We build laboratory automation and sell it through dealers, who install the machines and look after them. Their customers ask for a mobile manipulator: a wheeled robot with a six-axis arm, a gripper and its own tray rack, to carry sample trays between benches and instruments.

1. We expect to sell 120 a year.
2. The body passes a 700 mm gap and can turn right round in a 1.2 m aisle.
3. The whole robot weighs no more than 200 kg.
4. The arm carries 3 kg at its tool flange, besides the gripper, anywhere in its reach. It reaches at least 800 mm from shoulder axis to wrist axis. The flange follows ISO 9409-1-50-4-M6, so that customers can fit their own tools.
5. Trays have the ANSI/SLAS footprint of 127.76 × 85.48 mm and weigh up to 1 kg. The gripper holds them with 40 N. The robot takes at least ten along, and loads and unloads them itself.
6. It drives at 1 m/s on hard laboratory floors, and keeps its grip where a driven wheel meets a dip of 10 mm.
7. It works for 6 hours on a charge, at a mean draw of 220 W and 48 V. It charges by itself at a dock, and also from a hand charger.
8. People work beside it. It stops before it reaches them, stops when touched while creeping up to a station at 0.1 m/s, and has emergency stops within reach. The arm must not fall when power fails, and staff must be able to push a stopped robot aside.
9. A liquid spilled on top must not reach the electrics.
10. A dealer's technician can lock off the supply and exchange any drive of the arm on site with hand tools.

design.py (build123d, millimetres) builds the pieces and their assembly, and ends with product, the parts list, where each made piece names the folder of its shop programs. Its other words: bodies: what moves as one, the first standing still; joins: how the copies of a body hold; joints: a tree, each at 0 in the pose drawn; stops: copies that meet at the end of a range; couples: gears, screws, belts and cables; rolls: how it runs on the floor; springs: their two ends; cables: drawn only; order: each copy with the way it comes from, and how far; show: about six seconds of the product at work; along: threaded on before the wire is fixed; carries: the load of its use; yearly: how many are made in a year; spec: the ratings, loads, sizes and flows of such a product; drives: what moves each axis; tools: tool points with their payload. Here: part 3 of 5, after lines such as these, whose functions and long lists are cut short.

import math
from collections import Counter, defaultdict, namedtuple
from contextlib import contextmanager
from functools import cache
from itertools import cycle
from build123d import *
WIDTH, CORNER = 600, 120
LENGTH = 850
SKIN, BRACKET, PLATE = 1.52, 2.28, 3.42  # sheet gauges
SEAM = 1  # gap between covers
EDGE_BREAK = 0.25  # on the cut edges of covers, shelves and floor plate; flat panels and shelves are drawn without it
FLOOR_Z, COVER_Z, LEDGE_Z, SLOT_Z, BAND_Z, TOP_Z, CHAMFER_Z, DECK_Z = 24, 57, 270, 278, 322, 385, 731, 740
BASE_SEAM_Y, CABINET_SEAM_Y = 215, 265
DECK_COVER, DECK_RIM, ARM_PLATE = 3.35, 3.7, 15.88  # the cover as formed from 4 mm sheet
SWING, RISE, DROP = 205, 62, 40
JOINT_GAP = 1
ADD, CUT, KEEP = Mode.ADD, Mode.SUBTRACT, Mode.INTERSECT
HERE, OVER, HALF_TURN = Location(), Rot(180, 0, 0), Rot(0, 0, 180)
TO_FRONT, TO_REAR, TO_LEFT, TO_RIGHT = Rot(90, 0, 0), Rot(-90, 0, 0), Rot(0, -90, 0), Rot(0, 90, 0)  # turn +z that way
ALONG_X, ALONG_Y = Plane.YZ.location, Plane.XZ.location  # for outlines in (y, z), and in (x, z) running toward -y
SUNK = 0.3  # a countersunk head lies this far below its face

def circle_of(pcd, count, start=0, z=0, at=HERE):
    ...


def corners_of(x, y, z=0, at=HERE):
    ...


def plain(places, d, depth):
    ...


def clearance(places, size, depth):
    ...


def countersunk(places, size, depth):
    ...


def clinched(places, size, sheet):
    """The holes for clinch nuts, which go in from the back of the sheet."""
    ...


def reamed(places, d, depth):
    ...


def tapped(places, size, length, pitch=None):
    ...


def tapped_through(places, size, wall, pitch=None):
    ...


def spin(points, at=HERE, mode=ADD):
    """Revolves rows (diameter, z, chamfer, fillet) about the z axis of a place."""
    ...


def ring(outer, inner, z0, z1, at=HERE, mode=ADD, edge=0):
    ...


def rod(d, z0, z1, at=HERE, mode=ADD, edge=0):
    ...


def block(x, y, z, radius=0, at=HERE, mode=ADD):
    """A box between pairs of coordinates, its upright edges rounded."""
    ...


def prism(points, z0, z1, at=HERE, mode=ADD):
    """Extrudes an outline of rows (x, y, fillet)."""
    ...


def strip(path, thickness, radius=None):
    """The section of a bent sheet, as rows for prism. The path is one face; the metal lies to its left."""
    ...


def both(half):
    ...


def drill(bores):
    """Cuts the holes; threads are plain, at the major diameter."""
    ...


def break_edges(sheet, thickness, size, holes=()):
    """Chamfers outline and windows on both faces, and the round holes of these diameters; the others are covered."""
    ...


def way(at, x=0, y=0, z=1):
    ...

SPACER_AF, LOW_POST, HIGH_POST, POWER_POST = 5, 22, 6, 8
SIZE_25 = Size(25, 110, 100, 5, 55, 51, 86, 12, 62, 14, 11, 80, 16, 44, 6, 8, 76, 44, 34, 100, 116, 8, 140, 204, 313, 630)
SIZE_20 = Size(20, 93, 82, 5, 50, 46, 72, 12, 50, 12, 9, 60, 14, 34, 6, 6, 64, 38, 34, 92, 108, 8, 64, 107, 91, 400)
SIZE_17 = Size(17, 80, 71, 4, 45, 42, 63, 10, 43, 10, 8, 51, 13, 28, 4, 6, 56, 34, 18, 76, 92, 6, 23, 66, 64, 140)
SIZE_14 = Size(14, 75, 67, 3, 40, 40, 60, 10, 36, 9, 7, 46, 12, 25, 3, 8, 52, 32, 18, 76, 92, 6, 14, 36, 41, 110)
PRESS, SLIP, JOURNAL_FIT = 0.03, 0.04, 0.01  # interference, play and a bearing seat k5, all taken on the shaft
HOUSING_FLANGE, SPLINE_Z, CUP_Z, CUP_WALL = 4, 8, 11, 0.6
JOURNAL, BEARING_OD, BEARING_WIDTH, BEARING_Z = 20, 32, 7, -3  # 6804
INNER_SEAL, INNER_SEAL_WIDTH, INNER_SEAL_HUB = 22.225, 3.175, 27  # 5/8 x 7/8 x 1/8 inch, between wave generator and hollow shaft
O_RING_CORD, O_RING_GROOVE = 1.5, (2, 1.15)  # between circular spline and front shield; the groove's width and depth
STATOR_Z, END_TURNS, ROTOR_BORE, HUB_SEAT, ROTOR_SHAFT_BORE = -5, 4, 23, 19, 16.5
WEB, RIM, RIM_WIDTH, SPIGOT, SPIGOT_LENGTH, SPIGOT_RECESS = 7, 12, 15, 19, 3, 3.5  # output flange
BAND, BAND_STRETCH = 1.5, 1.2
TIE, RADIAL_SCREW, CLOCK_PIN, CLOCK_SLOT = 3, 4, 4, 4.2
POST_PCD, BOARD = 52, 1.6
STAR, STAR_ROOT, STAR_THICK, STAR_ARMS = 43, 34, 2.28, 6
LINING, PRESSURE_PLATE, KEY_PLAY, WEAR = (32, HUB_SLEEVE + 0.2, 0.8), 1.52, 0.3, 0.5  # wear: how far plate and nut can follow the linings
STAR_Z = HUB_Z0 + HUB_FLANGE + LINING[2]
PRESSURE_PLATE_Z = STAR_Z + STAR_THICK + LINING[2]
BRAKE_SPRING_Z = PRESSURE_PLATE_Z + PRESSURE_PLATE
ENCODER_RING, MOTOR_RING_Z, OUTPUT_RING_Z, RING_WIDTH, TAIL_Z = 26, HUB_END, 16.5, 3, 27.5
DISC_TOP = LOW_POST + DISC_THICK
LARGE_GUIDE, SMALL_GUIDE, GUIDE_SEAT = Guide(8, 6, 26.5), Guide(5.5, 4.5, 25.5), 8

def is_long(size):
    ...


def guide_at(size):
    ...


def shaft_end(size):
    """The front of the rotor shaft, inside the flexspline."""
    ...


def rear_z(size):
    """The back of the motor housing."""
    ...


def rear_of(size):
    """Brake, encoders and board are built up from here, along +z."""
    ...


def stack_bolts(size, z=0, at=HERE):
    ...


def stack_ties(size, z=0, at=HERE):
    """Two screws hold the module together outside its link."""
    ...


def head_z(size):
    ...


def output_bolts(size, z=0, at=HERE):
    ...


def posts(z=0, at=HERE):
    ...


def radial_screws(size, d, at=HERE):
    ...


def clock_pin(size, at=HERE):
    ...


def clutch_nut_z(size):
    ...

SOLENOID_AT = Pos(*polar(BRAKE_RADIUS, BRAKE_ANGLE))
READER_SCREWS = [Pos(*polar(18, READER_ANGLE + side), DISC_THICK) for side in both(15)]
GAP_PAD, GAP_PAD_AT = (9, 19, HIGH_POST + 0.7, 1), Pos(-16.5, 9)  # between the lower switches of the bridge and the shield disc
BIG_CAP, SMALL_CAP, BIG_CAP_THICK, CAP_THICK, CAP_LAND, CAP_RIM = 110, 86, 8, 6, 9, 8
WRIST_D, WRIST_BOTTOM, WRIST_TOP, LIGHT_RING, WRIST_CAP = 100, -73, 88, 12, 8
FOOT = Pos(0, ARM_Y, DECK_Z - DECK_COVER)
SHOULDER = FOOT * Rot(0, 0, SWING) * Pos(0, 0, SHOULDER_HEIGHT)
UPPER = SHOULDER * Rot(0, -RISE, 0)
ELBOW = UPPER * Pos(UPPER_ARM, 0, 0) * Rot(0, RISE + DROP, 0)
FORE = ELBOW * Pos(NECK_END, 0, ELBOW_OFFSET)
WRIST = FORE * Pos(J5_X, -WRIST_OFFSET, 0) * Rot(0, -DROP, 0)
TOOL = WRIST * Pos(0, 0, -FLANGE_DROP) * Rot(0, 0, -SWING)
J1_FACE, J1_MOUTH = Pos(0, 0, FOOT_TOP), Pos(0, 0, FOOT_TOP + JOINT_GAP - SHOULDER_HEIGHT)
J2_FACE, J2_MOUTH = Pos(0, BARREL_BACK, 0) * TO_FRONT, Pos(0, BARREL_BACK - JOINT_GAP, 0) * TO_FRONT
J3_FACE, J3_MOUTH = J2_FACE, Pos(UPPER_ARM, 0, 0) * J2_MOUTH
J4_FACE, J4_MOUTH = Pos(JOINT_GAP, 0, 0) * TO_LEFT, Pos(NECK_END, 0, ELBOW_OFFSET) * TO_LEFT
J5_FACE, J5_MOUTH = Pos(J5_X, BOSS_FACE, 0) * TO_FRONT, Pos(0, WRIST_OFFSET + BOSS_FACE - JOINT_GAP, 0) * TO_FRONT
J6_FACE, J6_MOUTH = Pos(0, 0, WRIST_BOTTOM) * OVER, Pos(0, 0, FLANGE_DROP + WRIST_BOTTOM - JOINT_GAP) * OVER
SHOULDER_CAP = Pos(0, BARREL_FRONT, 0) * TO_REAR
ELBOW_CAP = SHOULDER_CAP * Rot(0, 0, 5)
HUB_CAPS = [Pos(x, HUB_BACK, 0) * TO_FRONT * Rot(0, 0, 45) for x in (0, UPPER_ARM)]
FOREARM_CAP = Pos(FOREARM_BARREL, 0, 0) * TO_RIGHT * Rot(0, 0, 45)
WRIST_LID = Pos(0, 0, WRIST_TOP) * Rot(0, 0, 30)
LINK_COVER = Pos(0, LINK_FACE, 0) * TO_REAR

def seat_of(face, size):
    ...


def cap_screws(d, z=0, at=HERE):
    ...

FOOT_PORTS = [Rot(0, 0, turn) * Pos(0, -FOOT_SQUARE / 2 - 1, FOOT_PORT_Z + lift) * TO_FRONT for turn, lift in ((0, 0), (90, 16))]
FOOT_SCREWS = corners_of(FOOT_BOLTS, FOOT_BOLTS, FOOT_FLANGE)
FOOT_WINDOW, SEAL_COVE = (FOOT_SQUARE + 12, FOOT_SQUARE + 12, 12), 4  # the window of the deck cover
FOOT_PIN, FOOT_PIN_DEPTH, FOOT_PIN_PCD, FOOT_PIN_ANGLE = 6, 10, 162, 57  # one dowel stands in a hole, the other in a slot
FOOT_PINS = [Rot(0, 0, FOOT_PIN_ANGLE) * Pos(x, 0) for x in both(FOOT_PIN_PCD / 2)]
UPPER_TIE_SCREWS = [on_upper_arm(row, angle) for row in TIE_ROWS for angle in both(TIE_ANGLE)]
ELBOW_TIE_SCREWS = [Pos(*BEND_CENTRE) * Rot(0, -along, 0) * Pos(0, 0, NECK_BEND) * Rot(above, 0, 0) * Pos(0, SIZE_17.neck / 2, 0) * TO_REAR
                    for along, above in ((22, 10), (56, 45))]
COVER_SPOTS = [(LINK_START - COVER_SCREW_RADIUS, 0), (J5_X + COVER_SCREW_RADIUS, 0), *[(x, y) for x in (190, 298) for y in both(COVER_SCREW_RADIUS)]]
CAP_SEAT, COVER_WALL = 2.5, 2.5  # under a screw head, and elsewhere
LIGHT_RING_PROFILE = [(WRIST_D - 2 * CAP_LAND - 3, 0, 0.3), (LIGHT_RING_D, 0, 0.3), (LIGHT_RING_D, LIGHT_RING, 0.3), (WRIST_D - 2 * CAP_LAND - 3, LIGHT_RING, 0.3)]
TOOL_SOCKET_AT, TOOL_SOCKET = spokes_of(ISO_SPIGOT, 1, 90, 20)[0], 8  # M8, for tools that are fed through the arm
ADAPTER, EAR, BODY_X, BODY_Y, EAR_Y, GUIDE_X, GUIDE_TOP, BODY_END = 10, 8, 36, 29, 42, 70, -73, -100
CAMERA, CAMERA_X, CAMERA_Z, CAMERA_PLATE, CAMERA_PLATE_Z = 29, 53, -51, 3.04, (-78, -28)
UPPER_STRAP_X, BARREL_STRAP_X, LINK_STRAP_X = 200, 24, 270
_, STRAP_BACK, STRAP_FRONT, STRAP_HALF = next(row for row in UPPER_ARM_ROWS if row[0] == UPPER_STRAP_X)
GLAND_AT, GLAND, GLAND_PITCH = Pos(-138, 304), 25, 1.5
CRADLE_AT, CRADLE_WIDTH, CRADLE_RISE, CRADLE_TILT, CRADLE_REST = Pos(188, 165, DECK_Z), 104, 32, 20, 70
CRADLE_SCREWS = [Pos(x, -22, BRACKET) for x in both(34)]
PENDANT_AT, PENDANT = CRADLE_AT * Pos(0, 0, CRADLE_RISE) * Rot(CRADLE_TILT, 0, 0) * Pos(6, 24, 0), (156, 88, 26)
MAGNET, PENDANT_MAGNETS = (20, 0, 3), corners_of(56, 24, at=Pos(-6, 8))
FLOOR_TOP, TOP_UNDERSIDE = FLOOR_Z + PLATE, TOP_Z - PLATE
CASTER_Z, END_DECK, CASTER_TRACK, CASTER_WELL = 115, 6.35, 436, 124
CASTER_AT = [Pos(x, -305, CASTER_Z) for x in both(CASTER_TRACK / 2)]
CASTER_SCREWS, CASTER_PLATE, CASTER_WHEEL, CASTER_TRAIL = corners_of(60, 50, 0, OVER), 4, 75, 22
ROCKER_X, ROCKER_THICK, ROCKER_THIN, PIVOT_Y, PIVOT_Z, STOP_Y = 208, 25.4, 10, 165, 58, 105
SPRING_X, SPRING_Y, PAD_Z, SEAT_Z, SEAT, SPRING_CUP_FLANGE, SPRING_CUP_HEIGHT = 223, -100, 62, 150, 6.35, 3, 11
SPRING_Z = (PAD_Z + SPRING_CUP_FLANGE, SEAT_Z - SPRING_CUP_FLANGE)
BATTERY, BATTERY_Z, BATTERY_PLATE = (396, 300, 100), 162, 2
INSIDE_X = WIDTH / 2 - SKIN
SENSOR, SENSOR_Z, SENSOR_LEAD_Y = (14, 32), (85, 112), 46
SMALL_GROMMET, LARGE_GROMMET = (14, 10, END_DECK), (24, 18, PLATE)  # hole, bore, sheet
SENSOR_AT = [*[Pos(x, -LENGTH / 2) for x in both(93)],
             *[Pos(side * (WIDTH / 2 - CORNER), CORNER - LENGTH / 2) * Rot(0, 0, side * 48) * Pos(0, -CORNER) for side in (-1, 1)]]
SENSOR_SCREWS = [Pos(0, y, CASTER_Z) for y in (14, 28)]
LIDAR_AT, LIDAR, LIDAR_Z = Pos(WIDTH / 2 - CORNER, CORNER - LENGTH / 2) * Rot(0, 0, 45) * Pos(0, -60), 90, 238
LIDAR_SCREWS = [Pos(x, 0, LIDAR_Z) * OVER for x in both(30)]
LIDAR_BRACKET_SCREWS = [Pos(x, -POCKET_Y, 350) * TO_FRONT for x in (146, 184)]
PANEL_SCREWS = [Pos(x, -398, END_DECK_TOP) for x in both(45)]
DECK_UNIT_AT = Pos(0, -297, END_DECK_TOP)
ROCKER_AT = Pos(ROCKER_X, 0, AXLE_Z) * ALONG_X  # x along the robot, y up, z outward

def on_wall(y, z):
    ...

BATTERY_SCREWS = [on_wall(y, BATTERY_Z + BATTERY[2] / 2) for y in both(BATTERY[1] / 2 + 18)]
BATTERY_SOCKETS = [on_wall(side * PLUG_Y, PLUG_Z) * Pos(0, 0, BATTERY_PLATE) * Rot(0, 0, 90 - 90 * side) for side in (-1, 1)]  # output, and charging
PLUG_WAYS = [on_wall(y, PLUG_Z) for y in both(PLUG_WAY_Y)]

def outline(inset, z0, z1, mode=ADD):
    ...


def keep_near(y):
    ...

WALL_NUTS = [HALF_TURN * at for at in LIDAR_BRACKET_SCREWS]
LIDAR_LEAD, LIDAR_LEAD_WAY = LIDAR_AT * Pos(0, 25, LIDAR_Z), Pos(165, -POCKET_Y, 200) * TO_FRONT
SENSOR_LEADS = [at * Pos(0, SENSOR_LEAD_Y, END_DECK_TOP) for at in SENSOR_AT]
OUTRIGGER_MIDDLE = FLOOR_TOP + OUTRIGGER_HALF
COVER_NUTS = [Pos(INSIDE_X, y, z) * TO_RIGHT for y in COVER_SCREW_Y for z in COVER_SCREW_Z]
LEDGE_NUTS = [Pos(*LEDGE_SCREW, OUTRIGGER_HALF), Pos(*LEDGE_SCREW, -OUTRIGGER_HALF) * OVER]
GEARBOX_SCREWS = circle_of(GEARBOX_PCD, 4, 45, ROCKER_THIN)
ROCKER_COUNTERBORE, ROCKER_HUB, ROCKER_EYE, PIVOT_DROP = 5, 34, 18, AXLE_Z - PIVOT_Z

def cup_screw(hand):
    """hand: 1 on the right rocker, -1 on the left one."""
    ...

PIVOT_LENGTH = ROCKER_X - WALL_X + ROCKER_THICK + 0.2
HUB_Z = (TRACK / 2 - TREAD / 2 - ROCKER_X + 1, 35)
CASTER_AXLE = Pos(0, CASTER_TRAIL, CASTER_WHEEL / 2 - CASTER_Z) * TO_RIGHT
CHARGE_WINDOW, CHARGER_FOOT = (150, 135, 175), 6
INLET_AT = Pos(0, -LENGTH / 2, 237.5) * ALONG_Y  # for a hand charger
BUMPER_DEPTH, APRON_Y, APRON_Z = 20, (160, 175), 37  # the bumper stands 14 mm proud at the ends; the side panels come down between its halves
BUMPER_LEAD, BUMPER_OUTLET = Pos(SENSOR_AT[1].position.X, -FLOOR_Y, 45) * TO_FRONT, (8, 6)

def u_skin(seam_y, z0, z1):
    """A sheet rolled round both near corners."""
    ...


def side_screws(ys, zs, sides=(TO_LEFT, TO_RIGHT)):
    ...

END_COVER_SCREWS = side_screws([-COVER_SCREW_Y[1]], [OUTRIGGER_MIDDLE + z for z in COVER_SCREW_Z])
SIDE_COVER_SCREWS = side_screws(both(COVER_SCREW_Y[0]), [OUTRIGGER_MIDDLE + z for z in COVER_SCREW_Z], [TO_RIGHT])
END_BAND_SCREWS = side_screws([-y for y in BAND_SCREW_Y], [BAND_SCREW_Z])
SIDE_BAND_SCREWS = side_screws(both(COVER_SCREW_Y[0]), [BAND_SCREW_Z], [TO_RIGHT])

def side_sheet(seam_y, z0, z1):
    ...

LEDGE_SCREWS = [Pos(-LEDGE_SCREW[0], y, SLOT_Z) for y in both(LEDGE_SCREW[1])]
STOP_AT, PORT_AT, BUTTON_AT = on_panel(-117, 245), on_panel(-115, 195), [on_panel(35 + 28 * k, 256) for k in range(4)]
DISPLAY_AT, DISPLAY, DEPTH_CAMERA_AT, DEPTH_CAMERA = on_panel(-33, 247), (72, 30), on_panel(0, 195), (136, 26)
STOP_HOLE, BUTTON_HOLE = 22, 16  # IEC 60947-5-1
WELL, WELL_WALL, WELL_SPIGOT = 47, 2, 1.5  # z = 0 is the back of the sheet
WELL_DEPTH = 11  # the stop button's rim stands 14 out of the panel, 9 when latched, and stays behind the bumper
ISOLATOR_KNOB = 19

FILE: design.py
def make_isolator_knob():
    with BuildPart() as knob:
        spin([(0, -14), (STOP_HOLE, -14, 0.5), (STOP_HOLE, 0), (40, 0), (40, 6, 1), (0, 6)])
        block(both(4), both(18), (6, ISOLATOR_KNOB), 3)
        rod(6.5, *both(4), Pos(0, 9, 14) * TO_RIGHT, CUT)  # for a padlock
    return knob.part


@cache
def make_push_button():
    with BuildPart() as button:
        spin([(0, -26), (BUTTON_HOLE, -26, 0.5), (BUTTON_HOLE, 0), (18, 0), (18, 2, 0.8), (13, 2), (13, 1.2), (12, 1.2), (12, 2.4, 0.4), (0, 2.4)])
    return button.part


def make_service_port():
    with BuildPart() as port:
        block(both(16), both(14), (0, 4), 4)
        rod(STOP_HOLE, -22, 0, edge=0.5)
    return port.part


def make_panel_unit(size, depth):
    """Snaps into a window of the panel."""
    with BuildPart() as unit:
        block(both(size[0] / 2 + 2), both(size[1] / 2 + 2), (0, 1.5), 2)
        block(both(size[0] / 2 - 0.1), both(size[1] / 2 - 0.1), (-depth, 0), 1.5)
        for turn in (HERE, HALF_TURN):
            x = size[0] / 2
            prism([(x - 1, -BRACKET - 0.05), (x + 0.4, -BRACKET - 0.05), (x - 0.2, -BRACKET - 4), (x - 1, -BRACKET - 4)], -4, 4, turn * ALONG_Y)
            block((x - 2.6, x - 1.3), both(5), (-depth + 2, -BRACKET + 1), at=turn, mode=CUT)
            for y in both(4.5):
                block((x - 2.6, x + 1), (y - 0.5, y + 0.5), (-depth + 2, -BRACKET + 1), at=turn, mode=CUT)
            block((x - 2.6, x + 1), both(5), (-BRACKET + 0.5, -BRACKET + 1.5), at=turn, mode=CUT)
    return unit.part


# ---------------------------------------------------------------- Cabinet

POST, POST_WALL, POST_BORES, POST_BOSS, POST_RIB = (40, 60), 3, 15, 15, 8
POST_AT = [turn * Pos(INSIDE_X - POST[0] / 2, y, TOP_Z) for turn in (HERE, HALF_TURN) for y in both(CABINET_SEAM_Y)]
ARM_PLATE_TOP = DECK_Z - DECK_COVER
POST_LENGTH = ARM_PLATE_TOP - ARM_PLATE - TOP_Z
POST_ENDS = [Pos(0, y) for y in both(POST_BORES)]
SKIN_SCREW_Z = (430, 686)
SKIN_SCREWS = side_screws([-CABINET_SEAM_Y - POST_BORES], SKIN_SCREW_Z)
DOOR_SCREWS = side_screws(both(CABINET_SEAM_Y - POST_BORES), SKIN_SCREW_Z, [TO_RIGHT])
POST_HOLES = (tapped([at * end for at in POST_ENDS for end in (OVER, Pos(0, 0, POST_LENGTH))], 8, 20)
              + tapped([at * Pos(POST[0] / 2, 0, z - TOP_Z) * TO_RIGHT for at in POST_ENDS for z in SKIN_SCREW_Z], 4, 9))
GRILLE_AT, GRILLE_PITCH, GRILLE_COUNT, GRILLE_HOLE = Pos(0, -LENGTH / 2, 488) * ALONG_Y, 9.5, 10, 4
LENS_AT, LENS = Pos(0, -LENGTH / 2, 636) * ALONG_Y, 20
ISOLATOR_AT = Pos(-120, -LENGTH / 2, 600) * ALONG_Y  # on the far end
FAN_RINGS, FAN_RING_PITCH, FAN_HOLE = 7, 8.3, 5
FAN_AT, FAN, FAN_PITCH, FAN_STANDOFF = Pos(WIDTH / 2, -70, 615) * ALONG_X, 120, 105, 8
HOOD_DEPTH, DECK_EDGE_Z = 15, (697, 725)  # the safety edges under the deck are as deep as the bumper, and the hoods stay behind them
END_EDGE_LEAD, DOOR_EDGE_LEAD = Pos(100, -LENGTH / 2, 711) * ALONG_Y, Pos(WIDTH / 2, 100, 711) * ALONG_X

Unit = namedtuple("Unit", "at size ribs sockets rows", defaults=(1,))  # bought electrics
UNITS = {"Arm controller": Unit(Pos(0, 140, TOP_Z), (300, 170, 150), 9, 9), "Computer": Unit(Pos(-130, -150, TOP_Z), (180, 140, 70), 12, 11),
         "Router": Unit(Pos(-170, -10, TOP_Z), (100, 70, 30), 0, 7), "Converter": Unit(Pos(140, -125, TOP_Z), (150, 90, 45), 10, 2),
         "Safety relay": Unit(Pos(-50, -10, TOP_Z), (45, 100, 110), 0, 9, 2), "Breaker": Unit(Pos(205, -10, TOP_Z), (36, 80, 70), 0, 3)}
CONTACTORS = [Unit(Pos(x, -10, TOP_Z), (45, 56, 60), 0, 4) for x in (120, 35)]
SENSOR_HUB, WHEEL_CONTROLLER = Unit(DECK_UNIT_AT, (134, 60, 30), 0, 8), Unit(HALF_TURN * DECK_UNIT_AT, (134, 70, 45), 9, 7, 2)
UNIT_FOOT, SOCKET, SOCKET_ROW = 3, (9, 5), 12
POWER_BOARD_AT, POWER_BOARD, POWER_POSTS = Pos(175, -225, TOP_Z), (110, 70), corners_of(100, 60)
POWER_INLET, POWER_OUTLETS = (0, 25), [(12 * k + 6, -22) for k in range(-4, 4)]


def unit_screws(size):
    """Through the feet: four on a large unit, two on a small one."""
    x = size[0] + 18
    return corners_of(x, size[1] - 30) if size[0] > 140 else circle_of(x, 2)


def sockets_of(unit):
    (x, y, z), row = unit.size, [(k + 0.5) / unit.sockets - 0.5 for k in range(unit.sockets)]
    return [Pos((x - 8) * k, SOCKET_ROW * (j + 1) - y / 2, z + SOCKET[1]) if x > y else Pos(x * ((j + 0.5) / unit.rows - 0.5), (y - 8) * k, z + SOCKET[1])
            for j in range(unit.rows) for k in row]


def make_unit(unit):
    """A box with screw feet, and cooling ribs and rows of sockets on top."""
    (x, y, z), screws, ribs = unit.size, unit_screws(unit.size), unit.ribs
    with BuildPart() as box:
        block(both(abs(screws[-1].position.X) + 8), both(y / 2), (0, UNIT_FOOT), 3)
        block(both(x / 2), both(y / 2), (0, z), 3)
        if ribs:
            with Locations([((k + 0.5 - ribs / 2) * (x - 20) / ribs, SOCKET_ROW * (unit.rows + 1), z) for k in range(ribs)]):
                Box((x - 20) / ribs / 2, y, 16, mode=CUT)
        with Locations(sockets_of(unit)):
            Cylinder(SOCKET[0] / 2, SOCKET[1], align=(Align.CENTER, Align.CENTER, Align.MAX))
        drill(clearance([at * Pos(0, 0, UNIT_FOOT) for at in screws], 5, UNIT_FOOT))
    return box.part


POST_SCREWS = [at * end for at in POST_AT for end in POST_ENDS]
BAND_NUTS = [turn * at * Pos(0, 0, -SKIN) for turn in (HERE, HALF_TURN) for at in END_BAND_SCREWS + SIDE_BAND_SCREWS]
UNIT_NUTS = [unit.at * at for unit in [*UNITS.values(), *CONTACTORS] for at in unit_screws(unit.size)]
TOP_PLATE_HOLES = (clinched(BAND_NUTS, 4, PLATE) + clinched(UNIT_NUTS, 5, PLATE)
                   + tapped_through([POWER_BOARD_AT * at for at in POWER_POSTS], 3, PLATE))
BATTERY_LEAD_HOLE = Pos(170, -65, TOP_Z)


def make_top_plate():
    flat, lip = INSIDE_X - 2 * PLATE - 2, 305
    with BuildPart() as plate:
        block(both(flat), both(LENGTH / 2 - 10), (TOP_UNDERSIDE, TOP_Z), 105)
        prism(strip([(INSIDE_X, 335), (INSIDE_X, TOP_Z), (-INSIDE_X, TOP_Z), (-INSIDE_X, 335)], PLATE), -lip, lip, ALONG_Y)
        for turn in (HERE, HALF_TURN):
            block(both(95), (-338, -250), (TOP_UNDERSIDE, TOP_Z), 10, turn, CUT)
            drill(plain([turn * at * Pos(0, 0, TOP_Z - SLOT_Z) for at in LEDGE_SCREWS], 12, PLATE))  # for the screwdriver
        rod(LARGE_GROMMET[0], -PLATE, 0, BATTERY_LEAD_HOLE, CUT)
        drill(TOP_PLATE_HOLES + clearance(POST_SCREWS, 8, PLATE + 1))
    return plate.part


def post_section():
    with BuildSketch() as hollow:
        RectangleRounded(POST[0] - 2 * POST_WALL, POST[1] - 2 * POST_WALL, 2)
        Rectangle(POST_WALL, POST[1], mode=CUT)
        with Locations(POST_ENDS):
            Circle(POST_BOSS / 2, mode=CUT)
            Rectangle(POST[0] / 2, POST_RIB, align=(Align.MIN, Align.CENTER), mode=CUT)  # takes the skins' screws
    with BuildSketch() as section:
        RectangleRounded(*POST, 2)
        add(hollow.sketch, mode=CUT)
        with Locations(POST_ENDS):
            Circle(3.4, mode=CUT)
    return section.sketch


def make_post():
    with BuildPart() as post:
        extrude(post_section(), POST_LENGTH)
        drill(POST_HOLES)
    return post.part


def cabinet_skin():
    u_skin(CABINET_SEAM_Y, TOP_Z + SEAM, CHAMFER_Z - SEAM / 2)
    drill(clearance(SKIN_SCREWS, 4, 2) + plain([END_EDGE_LEAD], BUMPER_OUTLET[0] + 1, 2))


def make_plain_skin(edge=EDGE_BREAK):
    with BuildPart() as skin:
        cabinet_skin()
        rod(WELL, -SKIN, 0, ISOLATOR_AT, CUT)
        break_edges(skin, SKIN, edge)
    return skin.part


def make_speaker_skin(edge=EDGE_BREAK):
    with BuildPart() as skin:
        cabinet_skin()
        with BuildSketch(Plane(GRILLE_AT)):
            with GridLocations(GRILLE_PITCH, GRILLE_PITCH, GRILLE_COUNT, GRILLE_COUNT):
                Circle(GRILLE_HOLE / 2)
        extrude(amount=-SKIN, mode=CUT)
        rod(LENS + 0.4, -SKIN, 0, LENS_AT, CUT)
        break_edges(skin, SKIN, edge, [GRILLE_HOLE])
    return skin.part


def make_door():
    with BuildPart() as door:
        side_sheet(CABINET_SEAM_Y, TOP_Z + SEAM, CHAMFER_Z - SEAM / 2)
        with BuildSketch(Plane(FAN_AT)):
            for k in range(1, FAN_RINGS + 1):
                with PolarLocations(FAN_RING_PITCH * k, 6 * k):
                    Circle(FAN_HOLE / 2)
            with GridLocations(FAN_PITCH, FAN_PITCH, 2, 2):
                Circle(2.1)
        extrude(amount=-SKIN, mode=CUT)
        drill(clearance(DOOR_SCREWS, 4, 2) + plain([DOOR_EDGE_LEAD], BUMPER_OUTLET[0] + 1, 2))
    return door.part


def make_drip_hood():
    """Leads what runs down the door past the fan's inlet."""
    with BuildPart() as hood:
        prism(strip([(-66, -62), (-66, 58), (0, 70), (66, 58), (66, -62)], SKIN), 0, HOOD_DEPTH, FAN_AT)
    return hood.part


def deck_edge(part):
    """A hollow switching edge, drawn solid, with its back on the covers."""
    outline(-BUMPER_DEPTH, *DECK_EDGE_Z)
    fillet(part.edges().filter_by(Plane.XY), 7)
    outline(0, 0, DECK_Z, CUT)


def make_end_edge():
    with BuildPart() as edge:
        deck_edge(edge)
        keep_near(-CABINET_SEAM_Y - SEAM / 2)
        rod(BUMPER_OUTLET[0], -BUMPER_OUTLET[1], 1, END_EDGE_LEAD)
    return edge.part


def make_door_edge():
    with BuildPart() as edge:
        deck_edge(edge)
        block((0, WIDTH), both(CABINET_SEAM_Y - SEAM / 2), (0, DECK_Z), mode=KEEP)
        rod(BUMPER_OUTLET[0], -BUMPER_OUTLET[1], 1, DOOR_EDGE_LEAD)
    return edge.part


def make_fan():
    with BuildPart() as fan:
        block(both(FAN / 2), both(FAN / 2), (0, 25), 6)
        ring(FAN - 4, 44, 0, 25, mode=CUT)
        with Locations([Rot(0, 0, 45 + 90 * k) * Pos(40, 0, 23.5) for k in range(4)]):
            Box(42, 5, 3)
        for d in range(60, 110, 15):
            ring(d, d - 4, 23, 25)  # finger guard
        with Locations([Rot(0, 0, 360 * k / 7) * Pos(37, 0, 12) * Rot(30, 0, 0) for k in range(7)]):
            Box(36, 20, 1.5)
        drill(clearance(corners_of(FAN_PITCH, FAN_PITCH, 25), 3, 25))
    return fan.part


def make_speaker():
    with BuildPart() as speaker:
        block(both(52), both(52), (-30, 0), 8)
        block(both(47), both(47), (-4, 0), 2, mode=CUT)
        spin([(0, -4), (84, -4), (28, -16), (0, -12)], mode=CUT)
    return speaker.part


def make_front_camera():
    with BuildPart() as camera:
        block(both(20), both(20), (-22, 0), 3)
        rod(LENS, -1, SKIN + 0.5, edge=0.5)
    return camera.part


def make_power_board():
    with BuildPart() as board:
        block(both(POWER_BOARD[0] / 2), both(POWER_BOARD[1] / 2), (0, BOARD), 3)
        drill(plain([at * Pos(0, 0, BOARD) for at in POWER_POSTS], 3.2, BOARD))
    return board.part


# ---------------------------------------------------------------- Rack and deck

BAR, RAIL, SHELF, ANGLE, ANGLE_WALL, RACK_FOOT = 15.875, 12.7, 3.04, 22.225, 3.175, 63.5
RACK_WIDTH, RACK_HEIGHT_Z, RACK_FRONT, LEVELS, LEVEL_PITCH = 464, 1455, -400, 4, 185
RACK_DEPTH, FOOT_MARGIN = 145, 2
RACK = Pos(0, RACK_FRONT + RACK_DEPTH / 2)
RACK_INSIDE, BAR_Y = RACK_WIDTH / 2 - BAR, both((RACK_DEPTH - BAR) / 2)
SHELF_HALF = RACK_INSIDE - 0.2
LEVEL_Z = [RACK_HEIGHT_Z - LEVEL_PITCH * k for k in range(LEVELS)][::-1]
UNDER_RAIL, RAIL_SCREW_X, ANGLE_SCREW = -SHELF - RAIL, RACK_INSIDE - 14, 14
TRAY, TRAY_PITCH, TRAY_PIN, TRAY_PLAY = (85.48, 127.76), 140, 4, 0.5  # ANSI/SLAS 1-2004, end on to the jaws
NEST_PIN, NEST_PIN_HEIGHT, NEST_PIN_LAND, NEST_PIN_TIP = 6, 5, 1.5, 1.5  # the cone takes in a tray that is 2.7 mm off
NEST_PIN_SHANK = 2.5  # ends half a millimetre inside the shelf, clear of the rail below
PIN_X, PIN_Y = (side / 2 + NEST_PIN / 2 + TRAY_PLAY for side in TRAY)
TRAY_PINS = [Pos(TRAY_PITCH * k + side * x, side * y) for k in (-1, 0, 1) for side in (-1, 1) for x, y in ((PIN_X, 48), (28, PIN_Y))]
RACK_FOOT_X = (RACK_WIDTH / 2 + FOOT_MARGIN - RACK_FOOT, RACK_WIDTH / 2 + FOOT_MARGIN)
RACK_FOOT_SCREWS = [Pos(RACK_INSIDE - 24, y, RAIL) for y in both(38)]
UPRIGHT_AT, UPRIGHT_LENGTH = [Pos(RACK_INSIDE + BAR / 2, y, RAIL) for y in BAR_Y], RACK_HEIGHT_Z - DECK_Z - RAIL
UPRIGHT_SCREWS = [at * Pos(0, 0, -RAIL) * OVER for at in UPRIGHT_AT]

UPRIGHT_HOLES = (tapped_through([Pos(-BAR / 2, 0, z + UNDER_RAIL - ANGLE_SCREW - DECK_Z - RAIL) * TO_LEFT for z in LEVEL_Z], 4, BAR)
                 + tapped([OVER], 6, 15))
RAIL_HOLES = clearance([Pos(x, 0, -SHELF) for x in both(RAIL_SCREW_X)], 4, RAIL + 1)
SHELF_SCREWS = [Pos(x, y) for x in both(RAIL_SCREW_X) for y in BAR_Y]
SHELF_HOLES = countersunk(SHELF_SCREWS, 4, SHELF + 0.5) + reamed(TRAY_PINS, TRAY_PIN - PRESS, SHELF + 2)
ANGLE_SCREWS = ([Pos(RAIL_SCREW_X, y, UNDER_RAIL - ANGLE_WALL) * OVER for y in BAR_Y],
                [Pos(RACK_INSIDE - ANGLE_WALL, y, UNDER_RAIL - ANGLE_SCREW) * TO_LEFT for y in BAR_Y])
ANGLE_HOLES = clearance(sum(ANGLE_SCREWS, []), 4, ANGLE_WALL + 1)
RACK_FOOT_HOLES = countersunk(RACK_FOOT_SCREWS + UPRIGHT_SCREWS, 6, RAIL + 1)


def make_upright():
    with BuildPart() as upright:
        block(both(BAR / 2), both(BAR / 2), (0, UPRIGHT_LENGTH), 1)
        drill(UPRIGHT_HOLES)
    return upright.part


def make_rail():
    """z = 0 is the top of the shelf, as for shelf and angle."""
    with BuildPart() as rail:
        block(both(SHELF_HALF), both(BAR / 2), (UNDER_RAIL, -SHELF))
        drill(RAIL_HOLES)
    return rail.part


def make_shelf():
    with BuildPart() as shelf:
        block(both(SHELF_HALF), both(RACK_DEPTH / 2), (-SHELF, 0), 1)
        drill(SHELF_HOLES)
    return shelf.part


def make_nest_pin():
    with BuildPart() as pin:
        spin([(0, -NEST_PIN_SHANK), (TRAY_PIN, -NEST_PIN_SHANK, 0.3), (TRAY_PIN, 0), (NEST_PIN, 0), (NEST_PIN, NEST_PIN_LAND),
              (NEST_PIN_TIP, NEST_PIN_HEIGHT), (0, NEST_PIN_HEIGHT)])
    return pin.part


def make_shelf_angle():
    with BuildPart() as angle:
        block((RACK_INSIDE - ANGLE, RACK_INSIDE), both(RACK_DEPTH / 2), (UNDER_RAIL - ANGLE_WALL, UNDER_RAIL))
        block((RACK_INSIDE - ANGLE_WALL, RACK_INSIDE), both(RACK_DEPTH / 2), (UNDER_RAIL - ANGLE, UNDER_RAIL))
        drill(ANGLE_HOLES)
    return angle.part


def make_rack_foot():
    with BuildPart() as foot:
        block(RACK_FOOT_X, both(RACK_DEPTH / 2 + FOOT_MARGIN), (0, RAIL))
        drill(RACK_FOOT_HOLES)
    return foot.part


def on_plate(places):
    return [Pos(at.position.X, at.position.Y, ARM_PLATE_TOP) for at in places]


RACK_BOLTS = on_plate([RACK * turn * at for turn in (HERE, HALF_TURN) for at in RACK_FOOT_SCREWS])
CRADLE_BOLTS = on_plate([CRADLE_AT * at for at in CRADLE_SCREWS])
DECK_SCREWS = corners_of(556, 2 * BASE_SEAM_Y, DECK_Z)
ARM_PLATE_HOLES = (countersunk(on_plate(POST_SCREWS), 8, ARM_PLATE + 1) + tapped_through(on_plate([FOOT * at for at in FOOT_SCREWS]), 8, ARM_PLATE)
                   + reamed(on_plate([FOOT * at for at in FOOT_PINS]), FOOT_PIN, 9) + tapped_through(RACK_BOLTS, 6, ARM_PLATE)
                   + tapped_through(CRADLE_BOLTS, 5, ARM_PLATE) + tapped_through(on_plate([GLAND_AT]), GLAND, ARM_PLATE, GLAND_PITCH)
                   + tapped_through(on_plate(DECK_SCREWS), 4, ARM_PLATE))
DECK_HOLES = plain([at * Pos(0, 0, DECK_COVER) for at in RACK_BOLTS + CRADLE_BOLTS], 8, DECK_COVER + 0.5)
DECK_SCREW_HOLES = countersunk(DECK_SCREWS, 4, DECK_COVER + 0.5)
DECK_CHAMFER, GLAND_WINDOW = 8, 27
DECK_RING = 10  # bore of the O-rings round the screw holes under rack and cradle


def make_arm_plate():
    with BuildPart() as plate:
        outline(11, ARM_PLATE_TOP - ARM_PLATE, ARM_PLATE_TOP)
        for x in ((-220, -20), (20, 220)):
            block(x, (-250, 70), (0, DECK_Z), 30, mode=CUT)
        block(both(150), (-380, -290), (0, DECK_Z), 30, mode=CUT)
        rod(90, -ARM_PLATE, 0, FOOT, CUT)
        drill(ARM_PLATE_HOLES)
    return plate.part


def deck_form(inset, z_top, z_rim, spread):
    with BuildPart() as form:
        for z, edge in ((z_top, inset), (z_rim, inset - spread)):
            with BuildSketch(Plane.XY.offset(z)):
                RectangleRounded(WIDTH - 2 * edge, LENGTH - 2 * edge, CORNER - edge)
        loft()
    return form.part


def deck_inside(z_rim):
    slope = DECK_CHAMFER / (DECK_Z - CHAMFER_Z)
    return deck_form(DECK_CHAMFER + DECK_RIM * math.hypot(1, slope) - DECK_COVER * slope, ARM_PLATE_TOP, z_rim, (ARM_PLATE_TOP - z_rim) * slope)


def make_deck_cover():
    with BuildPart() as cover:
        add(deck_form(DECK_CHAMFER, DECK_Z, CHAMFER_Z, DECK_CHAMFER))
        fillet(cover.edges().group_by(Axis.Z)[-1], DECK_COVER)
        add(deck_inside(CHAMFER_Z - 1), mode=CUT)
        block(both(FOOT_WINDOW[0] / 2), both(FOOT_WINDOW[1] / 2), (0, DECK_COVER), FOOT_WINDOW[2], FOOT, CUT)
        rod(GLAND_WINDOW, 0, DECK_Z, GLAND_AT, CUT)
        drill(DECK_HOLES + DECK_SCREW_HOLES)
        for hole in DECK_HOLES:
            rod(DECK_RING + 2 * O_RING_GROOVE[0], -O_RING_GROOVE[1], 1, hole.at, CUT)
    return cover.part


def make_deck_ring():
    with BuildPart() as o_ring:
        Torus((DECK_RING + O_RING_CORD) / 2, O_RING_CORD / 2)
    return o_ring.part


# ---------------------------------------------------------------- Putting it together
# The screws of joints, running gear, rack and tool are set with medium threadlocker. The hose gland and the screws that hold deck cover, rack and cradle
# to the arm plate are set in sealant.

PLACES, BODIES, JOINS, ORDER = defaultdict(list), defaultdict(list, base=[]), [], []
BENCHES = [ORDER]  # the last one takes the next step
ENDS = (HERE, HALF_TURN)


def place(piece, at, body="base"):
    PLACES[piece].append(at)
    BODIES[body].append(f"{piece}-{len(PLACES[piece])}")
    return BODIES[body][-1]


def put(names, side=None, travel=0, **words):
    """The copies come from where the z axis of that place points."""
    BENCHES[-1].append({"put": list(names), **({"from": way(side), "travel": round(travel)} if travel else {}), **words})


def fit(piece, at, travel=0, side=HERE, body="base", **joins):
    name = place(piece, at, body)
    put([name], at * side, travel)
    JOINS.extend([name, other, kind] for kind, others in joins.items() for other in ([others] if isinstance(others, str) else others))
    return name


def drive_in(piece, places, travel, body="base"):
    ways = defaultdict(list)
    for at in places:
        ways[tuple(way(at))].append(at)
    for alike in ways.values():
        put([place(piece, at, body) for at in alike], alike[0], travel)


def screws(kind, d, length, places, lift=0, body="base"):
    """lift: from the place to the face that the head bears on."""
    drive_in(f"{kind} screw M{d}x{length}", [at * Pos(0, 0, lift) for at in places], length + 10, body)


def clinch(piece, size, places, sheet):
    """Presses nuts into the back of the sheet, for screws that go in at these places."""
    for at in places:
        fit(f"Clinch nut M{size}", at * Pos(0, 0, -sheet) * OVER, 8, press=piece)


@contextmanager
def aside(name, side, travel):
    BENCHES.append([])
    yield
    ORDER.append({"group": name, "steps": BENCHES.pop()})
    put(["@" + name], side, travel)


def copies(piece, shape):
    return [at * shape for at in PLACES[piece]]


def up(z, at=HERE):
    return at * Pos(0, 0, z)


def on(frame, places):
    return [frame * at for at in places]


# Base

Side = namedtuple("Side", "name turn hand rocker")
SIDES = [Side("right", HERE, 1, "Rocker"), Side("left", HALF_TURN, -1, "Left rocker")]
CASTERS = {f"caster {k + 1}": at for k, at in enumerate(turn * at for turn in ENDS for at in CASTER_AT)}
WELD_NUT, PIVOT_WASHER, AXLE_WASHER, BUTTON_NUT, PORT_NUT = (10, 17, 8), (30, 10.5, 2.5), (22, 5.5, 2), (BUTTON_HOLE, 19, 3), (STOP_HOLE, 27, 4)
RATING_PLATE, SENSOR_LENS, DECK_MARKER = (112, 70, 0.5, 2), (9, 11, 1, 1), (45, 20, 2, 1)
PENDANT_STOP, PENDANT_KEY = (26, 14), (20, 8)
BUTTONS = ("Push button", "Push button", "Release button", "Push button")  # on and off, reset, brake release, go on with the task
DISPLAY_DEPTH, DEPTH_CAMERA_DEPTH, STOP_CONTACTS, ISOLATOR = 18, 28, (30, 42), (54, 66)


def beside(side, y):
    """The place of a rocker's pivot or stop on the wall."""
    return side.turn * on_wall(side.hand * y, PIVOT_Z)


def spring_of(side, z):
    return side.turn * Pos(SPRING_X, side.hand * SPRING_Y, z)


def weld_chassis():
    floor = fit("Floor plate", HERE)
    walls = []
    for side in SIDES:
        with aside(side.name + " wall", HERE, 400):
            walls.append(fit("Chassis wall", side.turn))
            for y in (PIVOT_Y, STOP_Y):
                fit("Weld nut", up(-PLATE, beside(side, y)) * OVER, 20, weld=walls[-1])
            fit("Spring seat", side.turn * Pos(0, side.hand * SPRING_Y), 30, TO_RIGHT, weld=walls[-1])
            clinch(walls[-1], 5, on(side.turn, WALL_NUTS), PLATE)
            if side.turn is HERE:
                clinch(walls[-1], 6, BATTERY_SCREWS, PLATE)
    JOINS.extend([[wall, floor, "weld"] for wall in walls] + [[*walls, "weld"]])
    for turn, wall in zip(ENDS, walls):
        fit("Bumper rail", turn, 40, weld=floor)
        fit("End deck", turn, 200, TO_FRONT, weld=walls)
        for flip, ledge_nut in zip((HERE, OVER), LEDGE_NUTS):
            at = up(OUTRIGGER_MIDDLE, turn) * flip
            with aside(f"outrigger {len(PLACES['Outrigger']) + 1}", at * TO_RIGHT, 100):
                clinch(fit("Outrigger", at, weld=[wall, floor]), 4, on(at, [*COVER_NUTS, ledge_nut]), BRACKET)
    fit("Battery tray", HERE, 230, weld=walls)
    with aside("top plate", HERE, 60):
        top = fit("Top plate", HERE, weld=walls)
        clinch(top, 4, BAND_NUTS, PLATE)
        clinch(top, 5, UNIT_NUTS, PLATE)


def fit_running_gear():
    for name, at in CASTERS.items():
        put([place("Caster plate", at), place("Caster fork", at, name), place("Caster wheel", at * CASTER_AXLE, name + " wheel")], OVER, 130)
        screws("Cap", 6, 10, on(at, CASTER_SCREWS), CASTER_PLATE)
    for side in SIDES:
        at, pivot, rocker, wheel = side.turn * ROCKER_AT, beside(side, PIVOT_Y), side.name + " rocker", side.name + " wheel"
        screws("Cap", 10, 12, [beside(side, STOP_Y)])
        with aside(side.name + " drive", at, 290):
            arm = fit(side.rocker, at, body=rocker)
            fit("Pivot bush", at * Pos(side.hand * PIVOT_Y, -PIVOT_DROP, 0.2), 30, body=rocker, press=arm)
            fit("Spring cup", spring_of(side, PAD_Z), 20, body=rocker)
            screws("Sunk", 6, 30, [at * cup_screw(side.hand)], -SUNK, rocker)
            put([place("Gearmotor", at, rocker), place("Gearmotor shaft", at, wheel)], at * OVER, 50)
            screws("Cap", 5, 12, on(at, GEARBOX_SCREWS), -ROCKER_COUNTERBORE, rocker)
            put([place("Wheel hub", at, wheel), place("Wheel tyre", at, wheel)], at, 40)
            fit("Axle washer", up(HUB_Z[1], at), 25, body=wheel)
            screws("Cap", 5, 12, [at], HUB_Z[1] + AXLE_WASHER[2], wheel)
            fit("Wheel spring", spring_of(side, SPRING_Z[0]), 20, body=rocker)
            fit("Spring cup", spring_of(side, SEAT_Z) * OVER, 20, OVER)
            fit("Pivot sleeve", pivot, 35, OVER)
        fit("Pivot washer", up(PIVOT_LENGTH, pivot), 20)
        screws("Cap", 10, 45, [pivot], PIVOT_LENGTH + PIVOT_WASHER[2])
        screws("Button", 6, 16, [spring_of(side, SEAT_Z + SEAT)])


def fit_in_well(well, sheet, front, back, at):
    fit(well, at, 30, OVER, weld=sheet)
    fit(front, up(-WELL_DEPTH, at), 40)
    fit(back, up(-WELL_DEPTH - WELL_WALL, at), 30, OVER)


def fit_unit(piece, unit, travel):
    fit(piece, unit.at, travel)
    screws("Cap", 5, 10, on(unit.at, unit_screws(unit.size)), UNIT_FOOT)


def fit_base_electrics():
    for at in [BATTERY_LEAD_HOLE, *PLUG_WAYS, *[turn * LIDAR_LEAD_WAY for turn in ENDS]]:
        fit("Large grommet", at, 10)
    drive_in("Small grommet", [turn * at for turn in ENDS for at in SENSOR_LEADS], 10)
    fit("Battery", HERE, 500, TO_RIGHT)
    screws("Cap", 6, 10, BATTERY_SCREWS, BATTERY_PLATE)
    drive_in("Battery plug", BATTERY_SOCKETS, 20)
    fit_unit("Sensor hub", SENSOR_HUB, 280)
    fit_unit("Wheel controller", WHEEL_CONTROLLER, 280)
    for k, turn in enumerate(ENDS):
        for at in on(turn, SENSOR_AT):
            put([place("Edge sensor", at), place("Sensor lens", at * Pos(0, 3, SENSOR_Z[0] + 9) * ALONG_Y)], at * TO_FRONT, 45)
            screws("Cap", 3, 12, on(at, SENSOR_SCREWS), END_DECK)
        with aside(f"scanner {k + 1}", turn * TO_FRONT, 170):
            fit("Scanner bracket", turn)
            fit("Scanner", turn * LIDAR_AT, 130)
            screws("Cap", 5, 10, on(turn * LIDAR_AT, LIDAR_SCREWS), PLATE)
        screws("Cap", 5, 10, on(turn, LIDAR_BRACKET_SCREWS), PLATE)
    with aside("control panel", TO_FRONT, 70):
        panel = fit("Control panel", HERE)
        fit_in_well("Stop well", panel, "Stop button", "Stop contacts", up(-BRACKET, STOP_AT))
        fit("Fascia", HERE, 40, TO_FRONT, glue=panel)
        for front, back, at in [("Service port", "Port nut", PORT_AT), *[(name, "Button nut", at) for name, at in zip(BUTTONS, BUTTON_AT)]]:
            fit(front, at, 35)
            fit(back, up(-BRACKET, at) * OVER, 30)
        fit("Display", DISPLAY_AT, 35, snap=panel)
        fit("Depth camera", DEPTH_CAMERA_AT, 35, snap=panel)
    screws("Cap", 5, 8, PANEL_SCREWS, BRACKET)
    fit("Charging block", HALF_TURN, 50, TO_FRONT)
    screws("Cap", 5, 12, on(HALF_TURN, PANEL_SCREWS), CHARGER_FOOT)


def fit_posts():
    for at in POST_AT:
        fit("Post", at, 30)
        screws("Cap", 8, 20, [at * end * OVER for end in POST_ENDS], PLATE)


def close_base():
    for turn, ledge in zip(ENDS, ("Panel ledge", "Plain ledge")):
        fit(ledge, turn, 520, TO_LEFT)
        screws("Sunk", 4, 12, on(turn, LEDGE_SCREWS), -SUNK)
    for k, (turn, cover) in enumerate(zip(ENDS, ("Panel cover", "Charging cover")), 1):
        fit("Bumper", turn, 440, TO_FRONT, glue=[f"Bumper rail-{k}", "Floor plate-1"])
        with aside(cover.lower(), turn * TO_FRONT, 230):
            fit(cover, turn)
            if cover == "Charging cover":
                fit("Charging inlet", turn * INLET_AT, 35)
                fit("Port nut", up(-SKIN, turn * INLET_AT) * OVER, 30)
        screws("Button", 4, 8, on(turn, END_COVER_SCREWS))
        for piece, side, travel, holes in (("Side panel", TO_RIGHT, 20, SIDE_COVER_SCREWS), ("End band", TO_FRONT, 230, END_BAND_SCREWS),
                                           ("Side band", TO_RIGHT, 20, SIDE_BAND_SCREWS)):
            fit(piece, turn, travel, side)
            screws("Button", 4, 8, on(turn, holes))
    fit("Rating plate", Pos(0, -LENGTH / 2, 107) * ALONG_Y, 40, glue="Panel cover-1")


def fit_cabinet():
    for piece, unit in [*UNITS.items(), *[("Contactor", unit) for unit in CONTACTORS]]:
        fit_unit(piece, unit, 340)
    drive_in(f"Spacer M3x{POWER_POST}", on(POWER_BOARD_AT, POWER_POSTS), 15)
    fit("Power board", up(POWER_POST, POWER_BOARD_AT), 340)
    screws("Cap", 3, 6, on(POWER_BOARD_AT, POWER_POSTS), POWER_POST + BOARD)
    with aside("arm plate", HERE, 30):
        plate = fit("Arm plate", HERE)
        for at in on(FOOT, FOOT_PINS):
            fit("Dowel 6x16", up(-8, at), 15, press=plate)
    screws("Sunk", 8, 30, on_plate(POST_SCREWS), -SUNK)
    with aside("speaker skin", TO_FRONT, 180):
        skin = fit("Speaker skin", HERE)
        fit("End edge", HERE, 180, TO_FRONT, glue=skin)
        fit("Speaker", up(-SKIN, GRILLE_AT), 150, OVER, glue=skin)
        fit("Front camera", up(-SKIN, LENS_AT), 150, OVER, glue=skin)
    with aside("plain skin", TO_REAR, 180):
        skin = fit("Plain skin", HALF_TURN)
        fit("End edge", HALF_TURN, 180, TO_FRONT, glue=skin)
        fit_in_well("Isolator well", skin, "Isolator knob", "Isolator", up(-SKIN, HALF_TURN * ISOLATOR_AT))
    for k, turn in enumerate(ENDS):
        screws("Button", 4, 8, on(turn, SKIN_SCREWS))
        inward = turn * FAN_AT * OVER
        with aside(f"door {k + 1}", turn * TO_RIGHT, 50):
            door = fit("Door", turn)
            fit("Drip hood", turn, 30, TO_RIGHT, weld=door)
            fit("Door edge", turn, 30, TO_RIGHT, glue=door)
            for at in corners_of(FAN_PITCH, FAN_PITCH, at=inward):
                fit("Standoff", at, 15, OVER, press=door)
            fit("Fan", up(FAN_STANDOFF, inward), 20)
            screws("Cap", 3, 30, corners_of(FAN_PITCH, FAN_PITCH, FAN_STANDOFF + 25, inward))
        screws("Button", 4, 8, on(turn, DOOR_SCREWS))
    cover = fit("Deck cover", HERE, 30)
    screws("Sunk", 4, 12, DECK_SCREWS, -SUNK)
    fit("Hose gland", up(DECK_Z, GLAND_AT), 25)
    fit("Deck marker", Pos(-58, RACK_FRONT + 5, DECK_Z), 20, glue=cover)


def fit_rack():
    """The rack is built on the bench, and comes off the deck with four screws."""
    drive_in("Deck O-ring", [up(DECK_COVER - O_RING_GROOVE[1] / 2, at) for at in RACK_BOLTS], 10)
    with aside("rack", HERE, 20):
        for turn in on(up(DECK_Z, RACK), ENDS):
            fit("Rack foot", turn, 20)
            for at in on(turn, UPRIGHT_AT):
                fit("Upright", at, 20)
            screws("Sunk", 6, 25, on(turn, UPRIGHT_SCREWS), -SUNK)
        for k, z in enumerate(LEVEL_Z):
            level = up(z, RACK)
            for turn in on(level, ENDS):
                fit("Shelf angle", turn, RACK_DEPTH + 20, TO_FRONT)
                screws("Cap", 4, 16, on(turn, ANGLE_SCREWS[1]))
            put([place("Rail", level * Pos(0, y)) for y in BAR_Y], TO_FRONT, RACK_DEPTH + 20)
            with aside(f"shelf {k + 1}", TO_FRONT, RACK_DEPTH + 20):
                shelf = fit("Shelf", level)
                for at in on(level, TRAY_PINS):
                    fit("Nest pin", at, 10, press=shelf)
            screws("Sunk", 4, 25, on(level, SHELF_SCREWS), -SUNK)
            drive_in("Lock nut", [level * turn * at for turn in ENDS for at in ANGLE_SCREWS[0]], 7)
    screws("Sunk", 6, 30, [up(DECK_Z, RACK) * turn * at for turn in ENDS for at in RACK_FOOT_SCREWS], -SUNK)


def fit_pendant():
    drive_in("Deck O-ring", [up(DECK_COVER - O_RING_GROOVE[1] / 2, at) for at in CRADLE_BOLTS], 10)
    cradle = fit("Pendant cradle", CRADLE_AT, 20)
    screws("Cap", 5, 16, on(CRADLE_AT, CRADLE_SCREWS))
    knobs = [place(piece, PENDANT_AT * Pos(x, y, PENDANT[2])) for piece, x, y in (("Pendant stop", -2, -22), ("Pendant key", 6, 28))]
    with aside("pendant", PENDANT_AT, 40):
        put([place("Pendant", PENDANT_AT), place("Pendant screen", PENDANT_AT), *knobs])
        for at in on(PENDANT_AT, PENDANT_MAGNETS):
            fit("Magnet", at, 10, OVER, glue="Pendant-1", magnet=cradle)


# Arm

# housing, output: the links that carry the module and its flange. pose, limits: from the joint's own zero.
Joint = namedtuple("Joint", "name size housing output face mouth pose limits speed")
JOINTS = J1, J2, J3, J4, J5, J6 = [
    Joint("J1", SIZE_25, "base", "shoulder", FOOT * J1_FACE * HALF_TURN, SHOULDER * J1_MOUTH, SWING - 270, both(175), 180),
    Joint("J2", SIZE_25, "shoulder", "upper arm", SHOULDER * J2_FACE, UPPER * J2_MOUTH, RISE - 90, both(115), 180),
    Joint("J3", SIZE_20, "elbow", "upper arm", ELBOW * J3_FACE * HALF_TURN, UPPER * J3_MOUTH, RISE + DROP, (-135, 165), 210),
    Joint("J4", SIZE_17, "forearm", "elbow", FORE * J4_FACE * HALF_TURN, ELBOW * J4_MOUTH, 0, both(175), 240),
    Joint("J5", SIZE_14, "forearm", "wrist", FORE * J5_FACE * Rot(0, 0, -90), WRIST * J5_MOUTH, DROP - 90, both(175), 240),
    Joint("J6", SIZE_14, "wrist", "tool", WRIST * J6_FACE, TOOL * J6_MOUTH, SWING - 180, both(175), 240)]
CHAIN = ["base", "shoulder", "upper arm", "elbow", "forearm", "wrist", "tool"]
BEARING_RINGS, WAVE_WASHER = ((23.8, JOURNAL, BEARING_WIDTH), (BEARING_OD, 24.3, BEARING_WIDTH, 0.3)), (BEARING_OD - 0.3, 27, 0.5)
LED_RING, BOARD_TOP = (LIGHT_RING_PROFILE[0][0] - 0.1, 60, 4), DISC_TOP + HIGH_POST + BOARD
FITTED = defaultdict(dict)  # the copies of each joint


def fit_motor(joint, at):
    size, fixed, rotor, mine = joint.size, joint.housing, joint.name + " rotor", FITTED[joint.name]
    n, rear_bearing = size.name, STATOR_Z - size.motor - 2 - BEARING_WIDTH
    mine["housing"] = housing = fit(f"Motor housing {n}", at, body=fixed)
    fit(f"{'Large' if is_long(size) else 'Small'} wire guide", up(-GUIDE_SEAT, at * rear_of(size) * guide_at(size)), 10, body=fixed, glue=housing)
    mine["stator"] = fit(f"Stator {n}", at, 45, body=fixed, glue=housing)
    fit("Wave washer", up(rear_bearing - WAVE_WASHER[2], at), 55, body=fixed)
    with aside(joint.name + " shaft", at, 70):
        mine["shaft"] = shaft = fit(f"Rotor shaft {'long' if is_long(size) else 'short'}", at, body=rotor)
        mine["rotor"] = fit(f"Rotor {n}", at, 60, body=rotor, glue=shaft)
        for z, side in ((rear_bearing, OVER), (BEARING_Z, HERE)):
            rings = place("Bearing inner ring", up(z, at), rotor), place("Bearing outer ring", up(z, at), fixed)
            put(rings, at * side, 30)
            JOINS.extend([[rings[0], shaft, "press"]] + [[rings[1], housing, "glue"]] * (z == rear_bearing))
    shield = fit(f"Front shield {n}", at, 30, body=fixed, glue=rings[1])
    fit("Shaft seal", up(SPLINE_Z + 1, at) * OVER, 25, OVER, fixed, press=shield)  # its lip faces the reducer's grease


def fit_brake(joint, rear):
    """The hub is pressed on with the shaft's other end on the anvil. The nut is set to the slip torque, and locked with threadlocker."""
    size, rotor, mine = joint.size, joint.name + " rotor", FITTED[joint.name]
    hub = fit("Brake hub", rear, 15, body=rotor, press=mine["shaft"])
    fit("Brake lining", up(STAR_Z - LINING[2], rear), 15, body=rotor)
    star = fit("Brake star", up(STAR_Z, rear) * Rot(0, 0, 180 / STAR_ARMS), 15, body=joint.name + " star")
    mine["clutch"] = [fit("Brake lining", up(STAR_Z + STAR_THICK, rear), 15, body=rotor), star]
    fit("Pressure plate", up(PRESSURE_PLATE_Z, rear), 15, body=rotor)
    fit(f"Brake spring {size.name}", up(BRAKE_SPRING_Z, rear), 15, body=rotor)
    fit("Clutch nut", up(clutch_nut_z(size), rear), 15, body=rotor, glue=hub)
    fit("Motor encoder ring", up(MOTOR_RING_Z, rear), 15, body=rotor, glue=mine["shaft"])


def fit_reducer(joint, at):
    """The wave generator is pressed on by itself, with the shaft's tail on the anvil; the rest of the reducer then slides over it."""
    size, fixed, output, mine = joint.size, joint.housing, joint.output, FITTED[joint.name]
    n, turning = size.name, up(-size.height - JOINT_GAP, joint.mouth)
    mine["generator"] = fit(f"Wave generator {n}", at, 15, body=joint.name + " rotor", press=mine["shaft"])
    fit("Inner seal", up(shaft_end(size) + INNER_SEAL_WIDTH, at) * OVER, 10, OVER, joint.name + " rotor", press=mine["generator"])
    with aside(joint.name + " reducer", at, TAIL_Z - rear_z(size) + 30):
        mine["flexspline"], race = place(f"Flexspline {n}", turning, output), place(f"Inner race {n}", turning, output)
        put([place(f"Circular spline {n}", at, fixed), place(f"Outer race {n}", at, fixed), place(f"Output seal {n}", up(size.height - 3, at), fixed),
             race, mine["flexspline"]])
        fit(f"O-ring {n}", up(SPLINE_Z + O_RING_GROOVE[1] / 2, at), 10, OVER, fixed)
        mine["tube"] = fit(f"Hollow shaft {n}", turning, size.height, OVER, output, press=race)
    screws("Cap", TIE, size.bolt_length - 10, stack_ties(size, head_z(size), at), body=fixed)


def fit_shield(joint, rear):
    """Both encoder rings are set with a retaining compound of medium strength, and come off with a puller."""
    fixed, mine, at = joint.housing, FITTED[joint.name], up(LOW_POST, rear)
    fit("Output encoder ring", up(OUTPUT_RING_Z, rear), 15, body=joint.output, glue=mine["tube"])
    drive_in(f"Spacer M3x{LOW_POST}", posts(at=rear), 15, fixed)
    with aside(joint.name + " shield", rear, 30):
        disc = fit("Shield disc", at, body=fixed)
        fit("Tail bush", at, 10, body=fixed, snap=disc)
        brake = up(DISC_TOP, rear) * SOLENOID_AT
        mine["brake"] = [place("Brake solenoid", brake, fixed), place("Brake pin", brake, joint.name + " brake")]
        put(mine["brake"], brake, 25)
        fit("Encoder reader", at, 15, OVER, fixed)
        screws("Cap", 2, 8, on(at, READER_SCREWS), body=fixed)
    drive_in(f"Spacer M3x{HIGH_POST}", posts(DISC_TOP, rear), 15, fixed)
    fit("Gap pad", up(DISC_TOP, rear) * GAP_PAD_AT, 15, body=fixed, glue=disc)


def fit_module(joint):
    """The module is finished and tried on the bench. It comes out of its link again once board and output flange are unscrewed."""
    size, fixed, output, at = joint.size, joint.housing, joint.output, seat_of(joint.face, joint.size)
    rear = at * rear_of(size)
    with aside(joint.name + " module", at, size.height + 90):
        fit_motor(joint, at)
        fit_brake(joint, rear)
        fit_reducer(joint, at)
        fit_shield(joint, rear)
    screws("Cap", size.bolt, size.bolt_length, stack_bolts(size, head_z(size), at), body=fixed)
    with aside(joint.name + " flange", at, 20):
        flange = fit("Tool flange" if joint is J6 else f"Output flange {size.name}", joint.mouth, body=output)
        if joint is J6:
            fit("Tool socket", joint.mouth * TOOL_SOCKET_AT, 20, body=output)
        else:
            fit("Dowel 4x12", up(-7.5, clock_pin(size, joint.mouth)), 15, body=output, press=flange)
    screws("Cap", size.out_bolt, 16 if size.out_bolt > 3 else 12, output_bolts(size, WEB, joint.mouth), body=output)
    fit("Drive board", up(BOARD_TOP - BOARD, rear), 80, body=fixed)
    drive_in("Cap screw M3x6", posts(BOARD_TOP, rear), 80, fixed)


def close_joint(joint):
    size = SIZE_14 if joint.size is SIZE_17 else joint.size  # one socket and one band serve both
    screws("Sunk", RADIAL_SCREW, 16, radial_screws(size, size.neck - 2 * BAND, joint.mouth), -SUNK, joint.output)
    put([place(f"Band {size.name}", joint.mouth, joint.output)], in_place="opened")


def fit_cap(piece, d, at, body):
    fit(piece, at, 15, body=body)
    screws("Cap", 3, 8, cap_screws(d, CAP_SEAT, at), body=body)

def fit_arm():
    with aside("foot", HERE, 30):
        fit("Foot", FOOT)
        fit_module(J1)
        drive_in("Foot connector", on(FOOT, FOOT_PORTS), 20)
    screws("Cap", 8, 30, on(FOOT, FOOT_SCREWS))
    put([place("Foot seal", FOOT)], in_place="poured")
    JOINS.extend(["Foot seal-1", other, "glue"] for other in ("Foot-1", "Deck cover-1"))
    with aside("shoulder", J1.mouth, 30):
        fit("Shoulder", SHOULDER, body="shoulder")
        fit_module(J2)
    close_joint(J1)
    fit("Upper arm", UPPER, 30, J2_MOUTH, "upper arm")
    screws("Cap", 3, 6, on(UPPER, UPPER_TIE_SCREWS), body="upper arm")
    close_joint(J2)
    with aside("elbow", J3.mouth * OVER, 30):
        fit("Elbow", ELBOW, body="elbow")
        fit_module(J3)
        screws("Cap", 3, 6, on(ELBOW, ELBOW_TIE_SCREWS), body="elbow")
    close_joint(J3)
    with aside("forearm", J4.mouth * OVER, 30):
        fit("Forearm", FORE, body="forearm")
        fit_module(J4)
        fit_module(J5)
    close_joint(J4)
    with aside("wrist", J5.mouth, 30):
        fit("Wrist", WRIST, body="wrist")
        fit_module(J6)
    close_joint(J5)
    for at, body in ((SHOULDER * SHOULDER_CAP, "shoulder"), (ELBOW * ELBOW_CAP, "elbow")):
        fit_cap("Big cap", BIG_CAP, at, body)
    for at in on(UPPER, HUB_CAPS):
        fit_cap("Hub cap", SMALL_CAP, at, "upper arm")
    fit_cap("Forearm cap", SMALL_CAP, FORE * FOREARM_CAP, "forearm")
    fit("Side cover", FORE * LINK_COVER, 15, body="forearm")
    screws("Cap", 3, 8, [FORE * LINK_COVER * Pos(*spot) for spot in COVER_SPOTS], CAP_SEAT, "forearm")
    lid = WRIST * WRIST_LID
    light = fit("Light ring", lid, 15, body="wrist")
    fit("LED ring", up(3, lid), 15, body="wrist", glue=light)
    fit("Wrist cap", up(LIGHT_RING, lid), 15, body="wrist")
    screws("Cap", 3, 20, cap_screws(WRIST_D, LIGHT_RING + CAP_SEAT, lid), body="wrist")


# Tool and hose

JAWS = {"right jaw": HERE, "left jaw": HALF_TURN}
CAMERA_Y = -BODY_Y - CAMERA_PLATE - CAMERA / 2
UPPER_STRAP = UPPER * Pos(UPPER_STRAP_X, (STRAP_BACK + STRAP_FRONT) / 2)
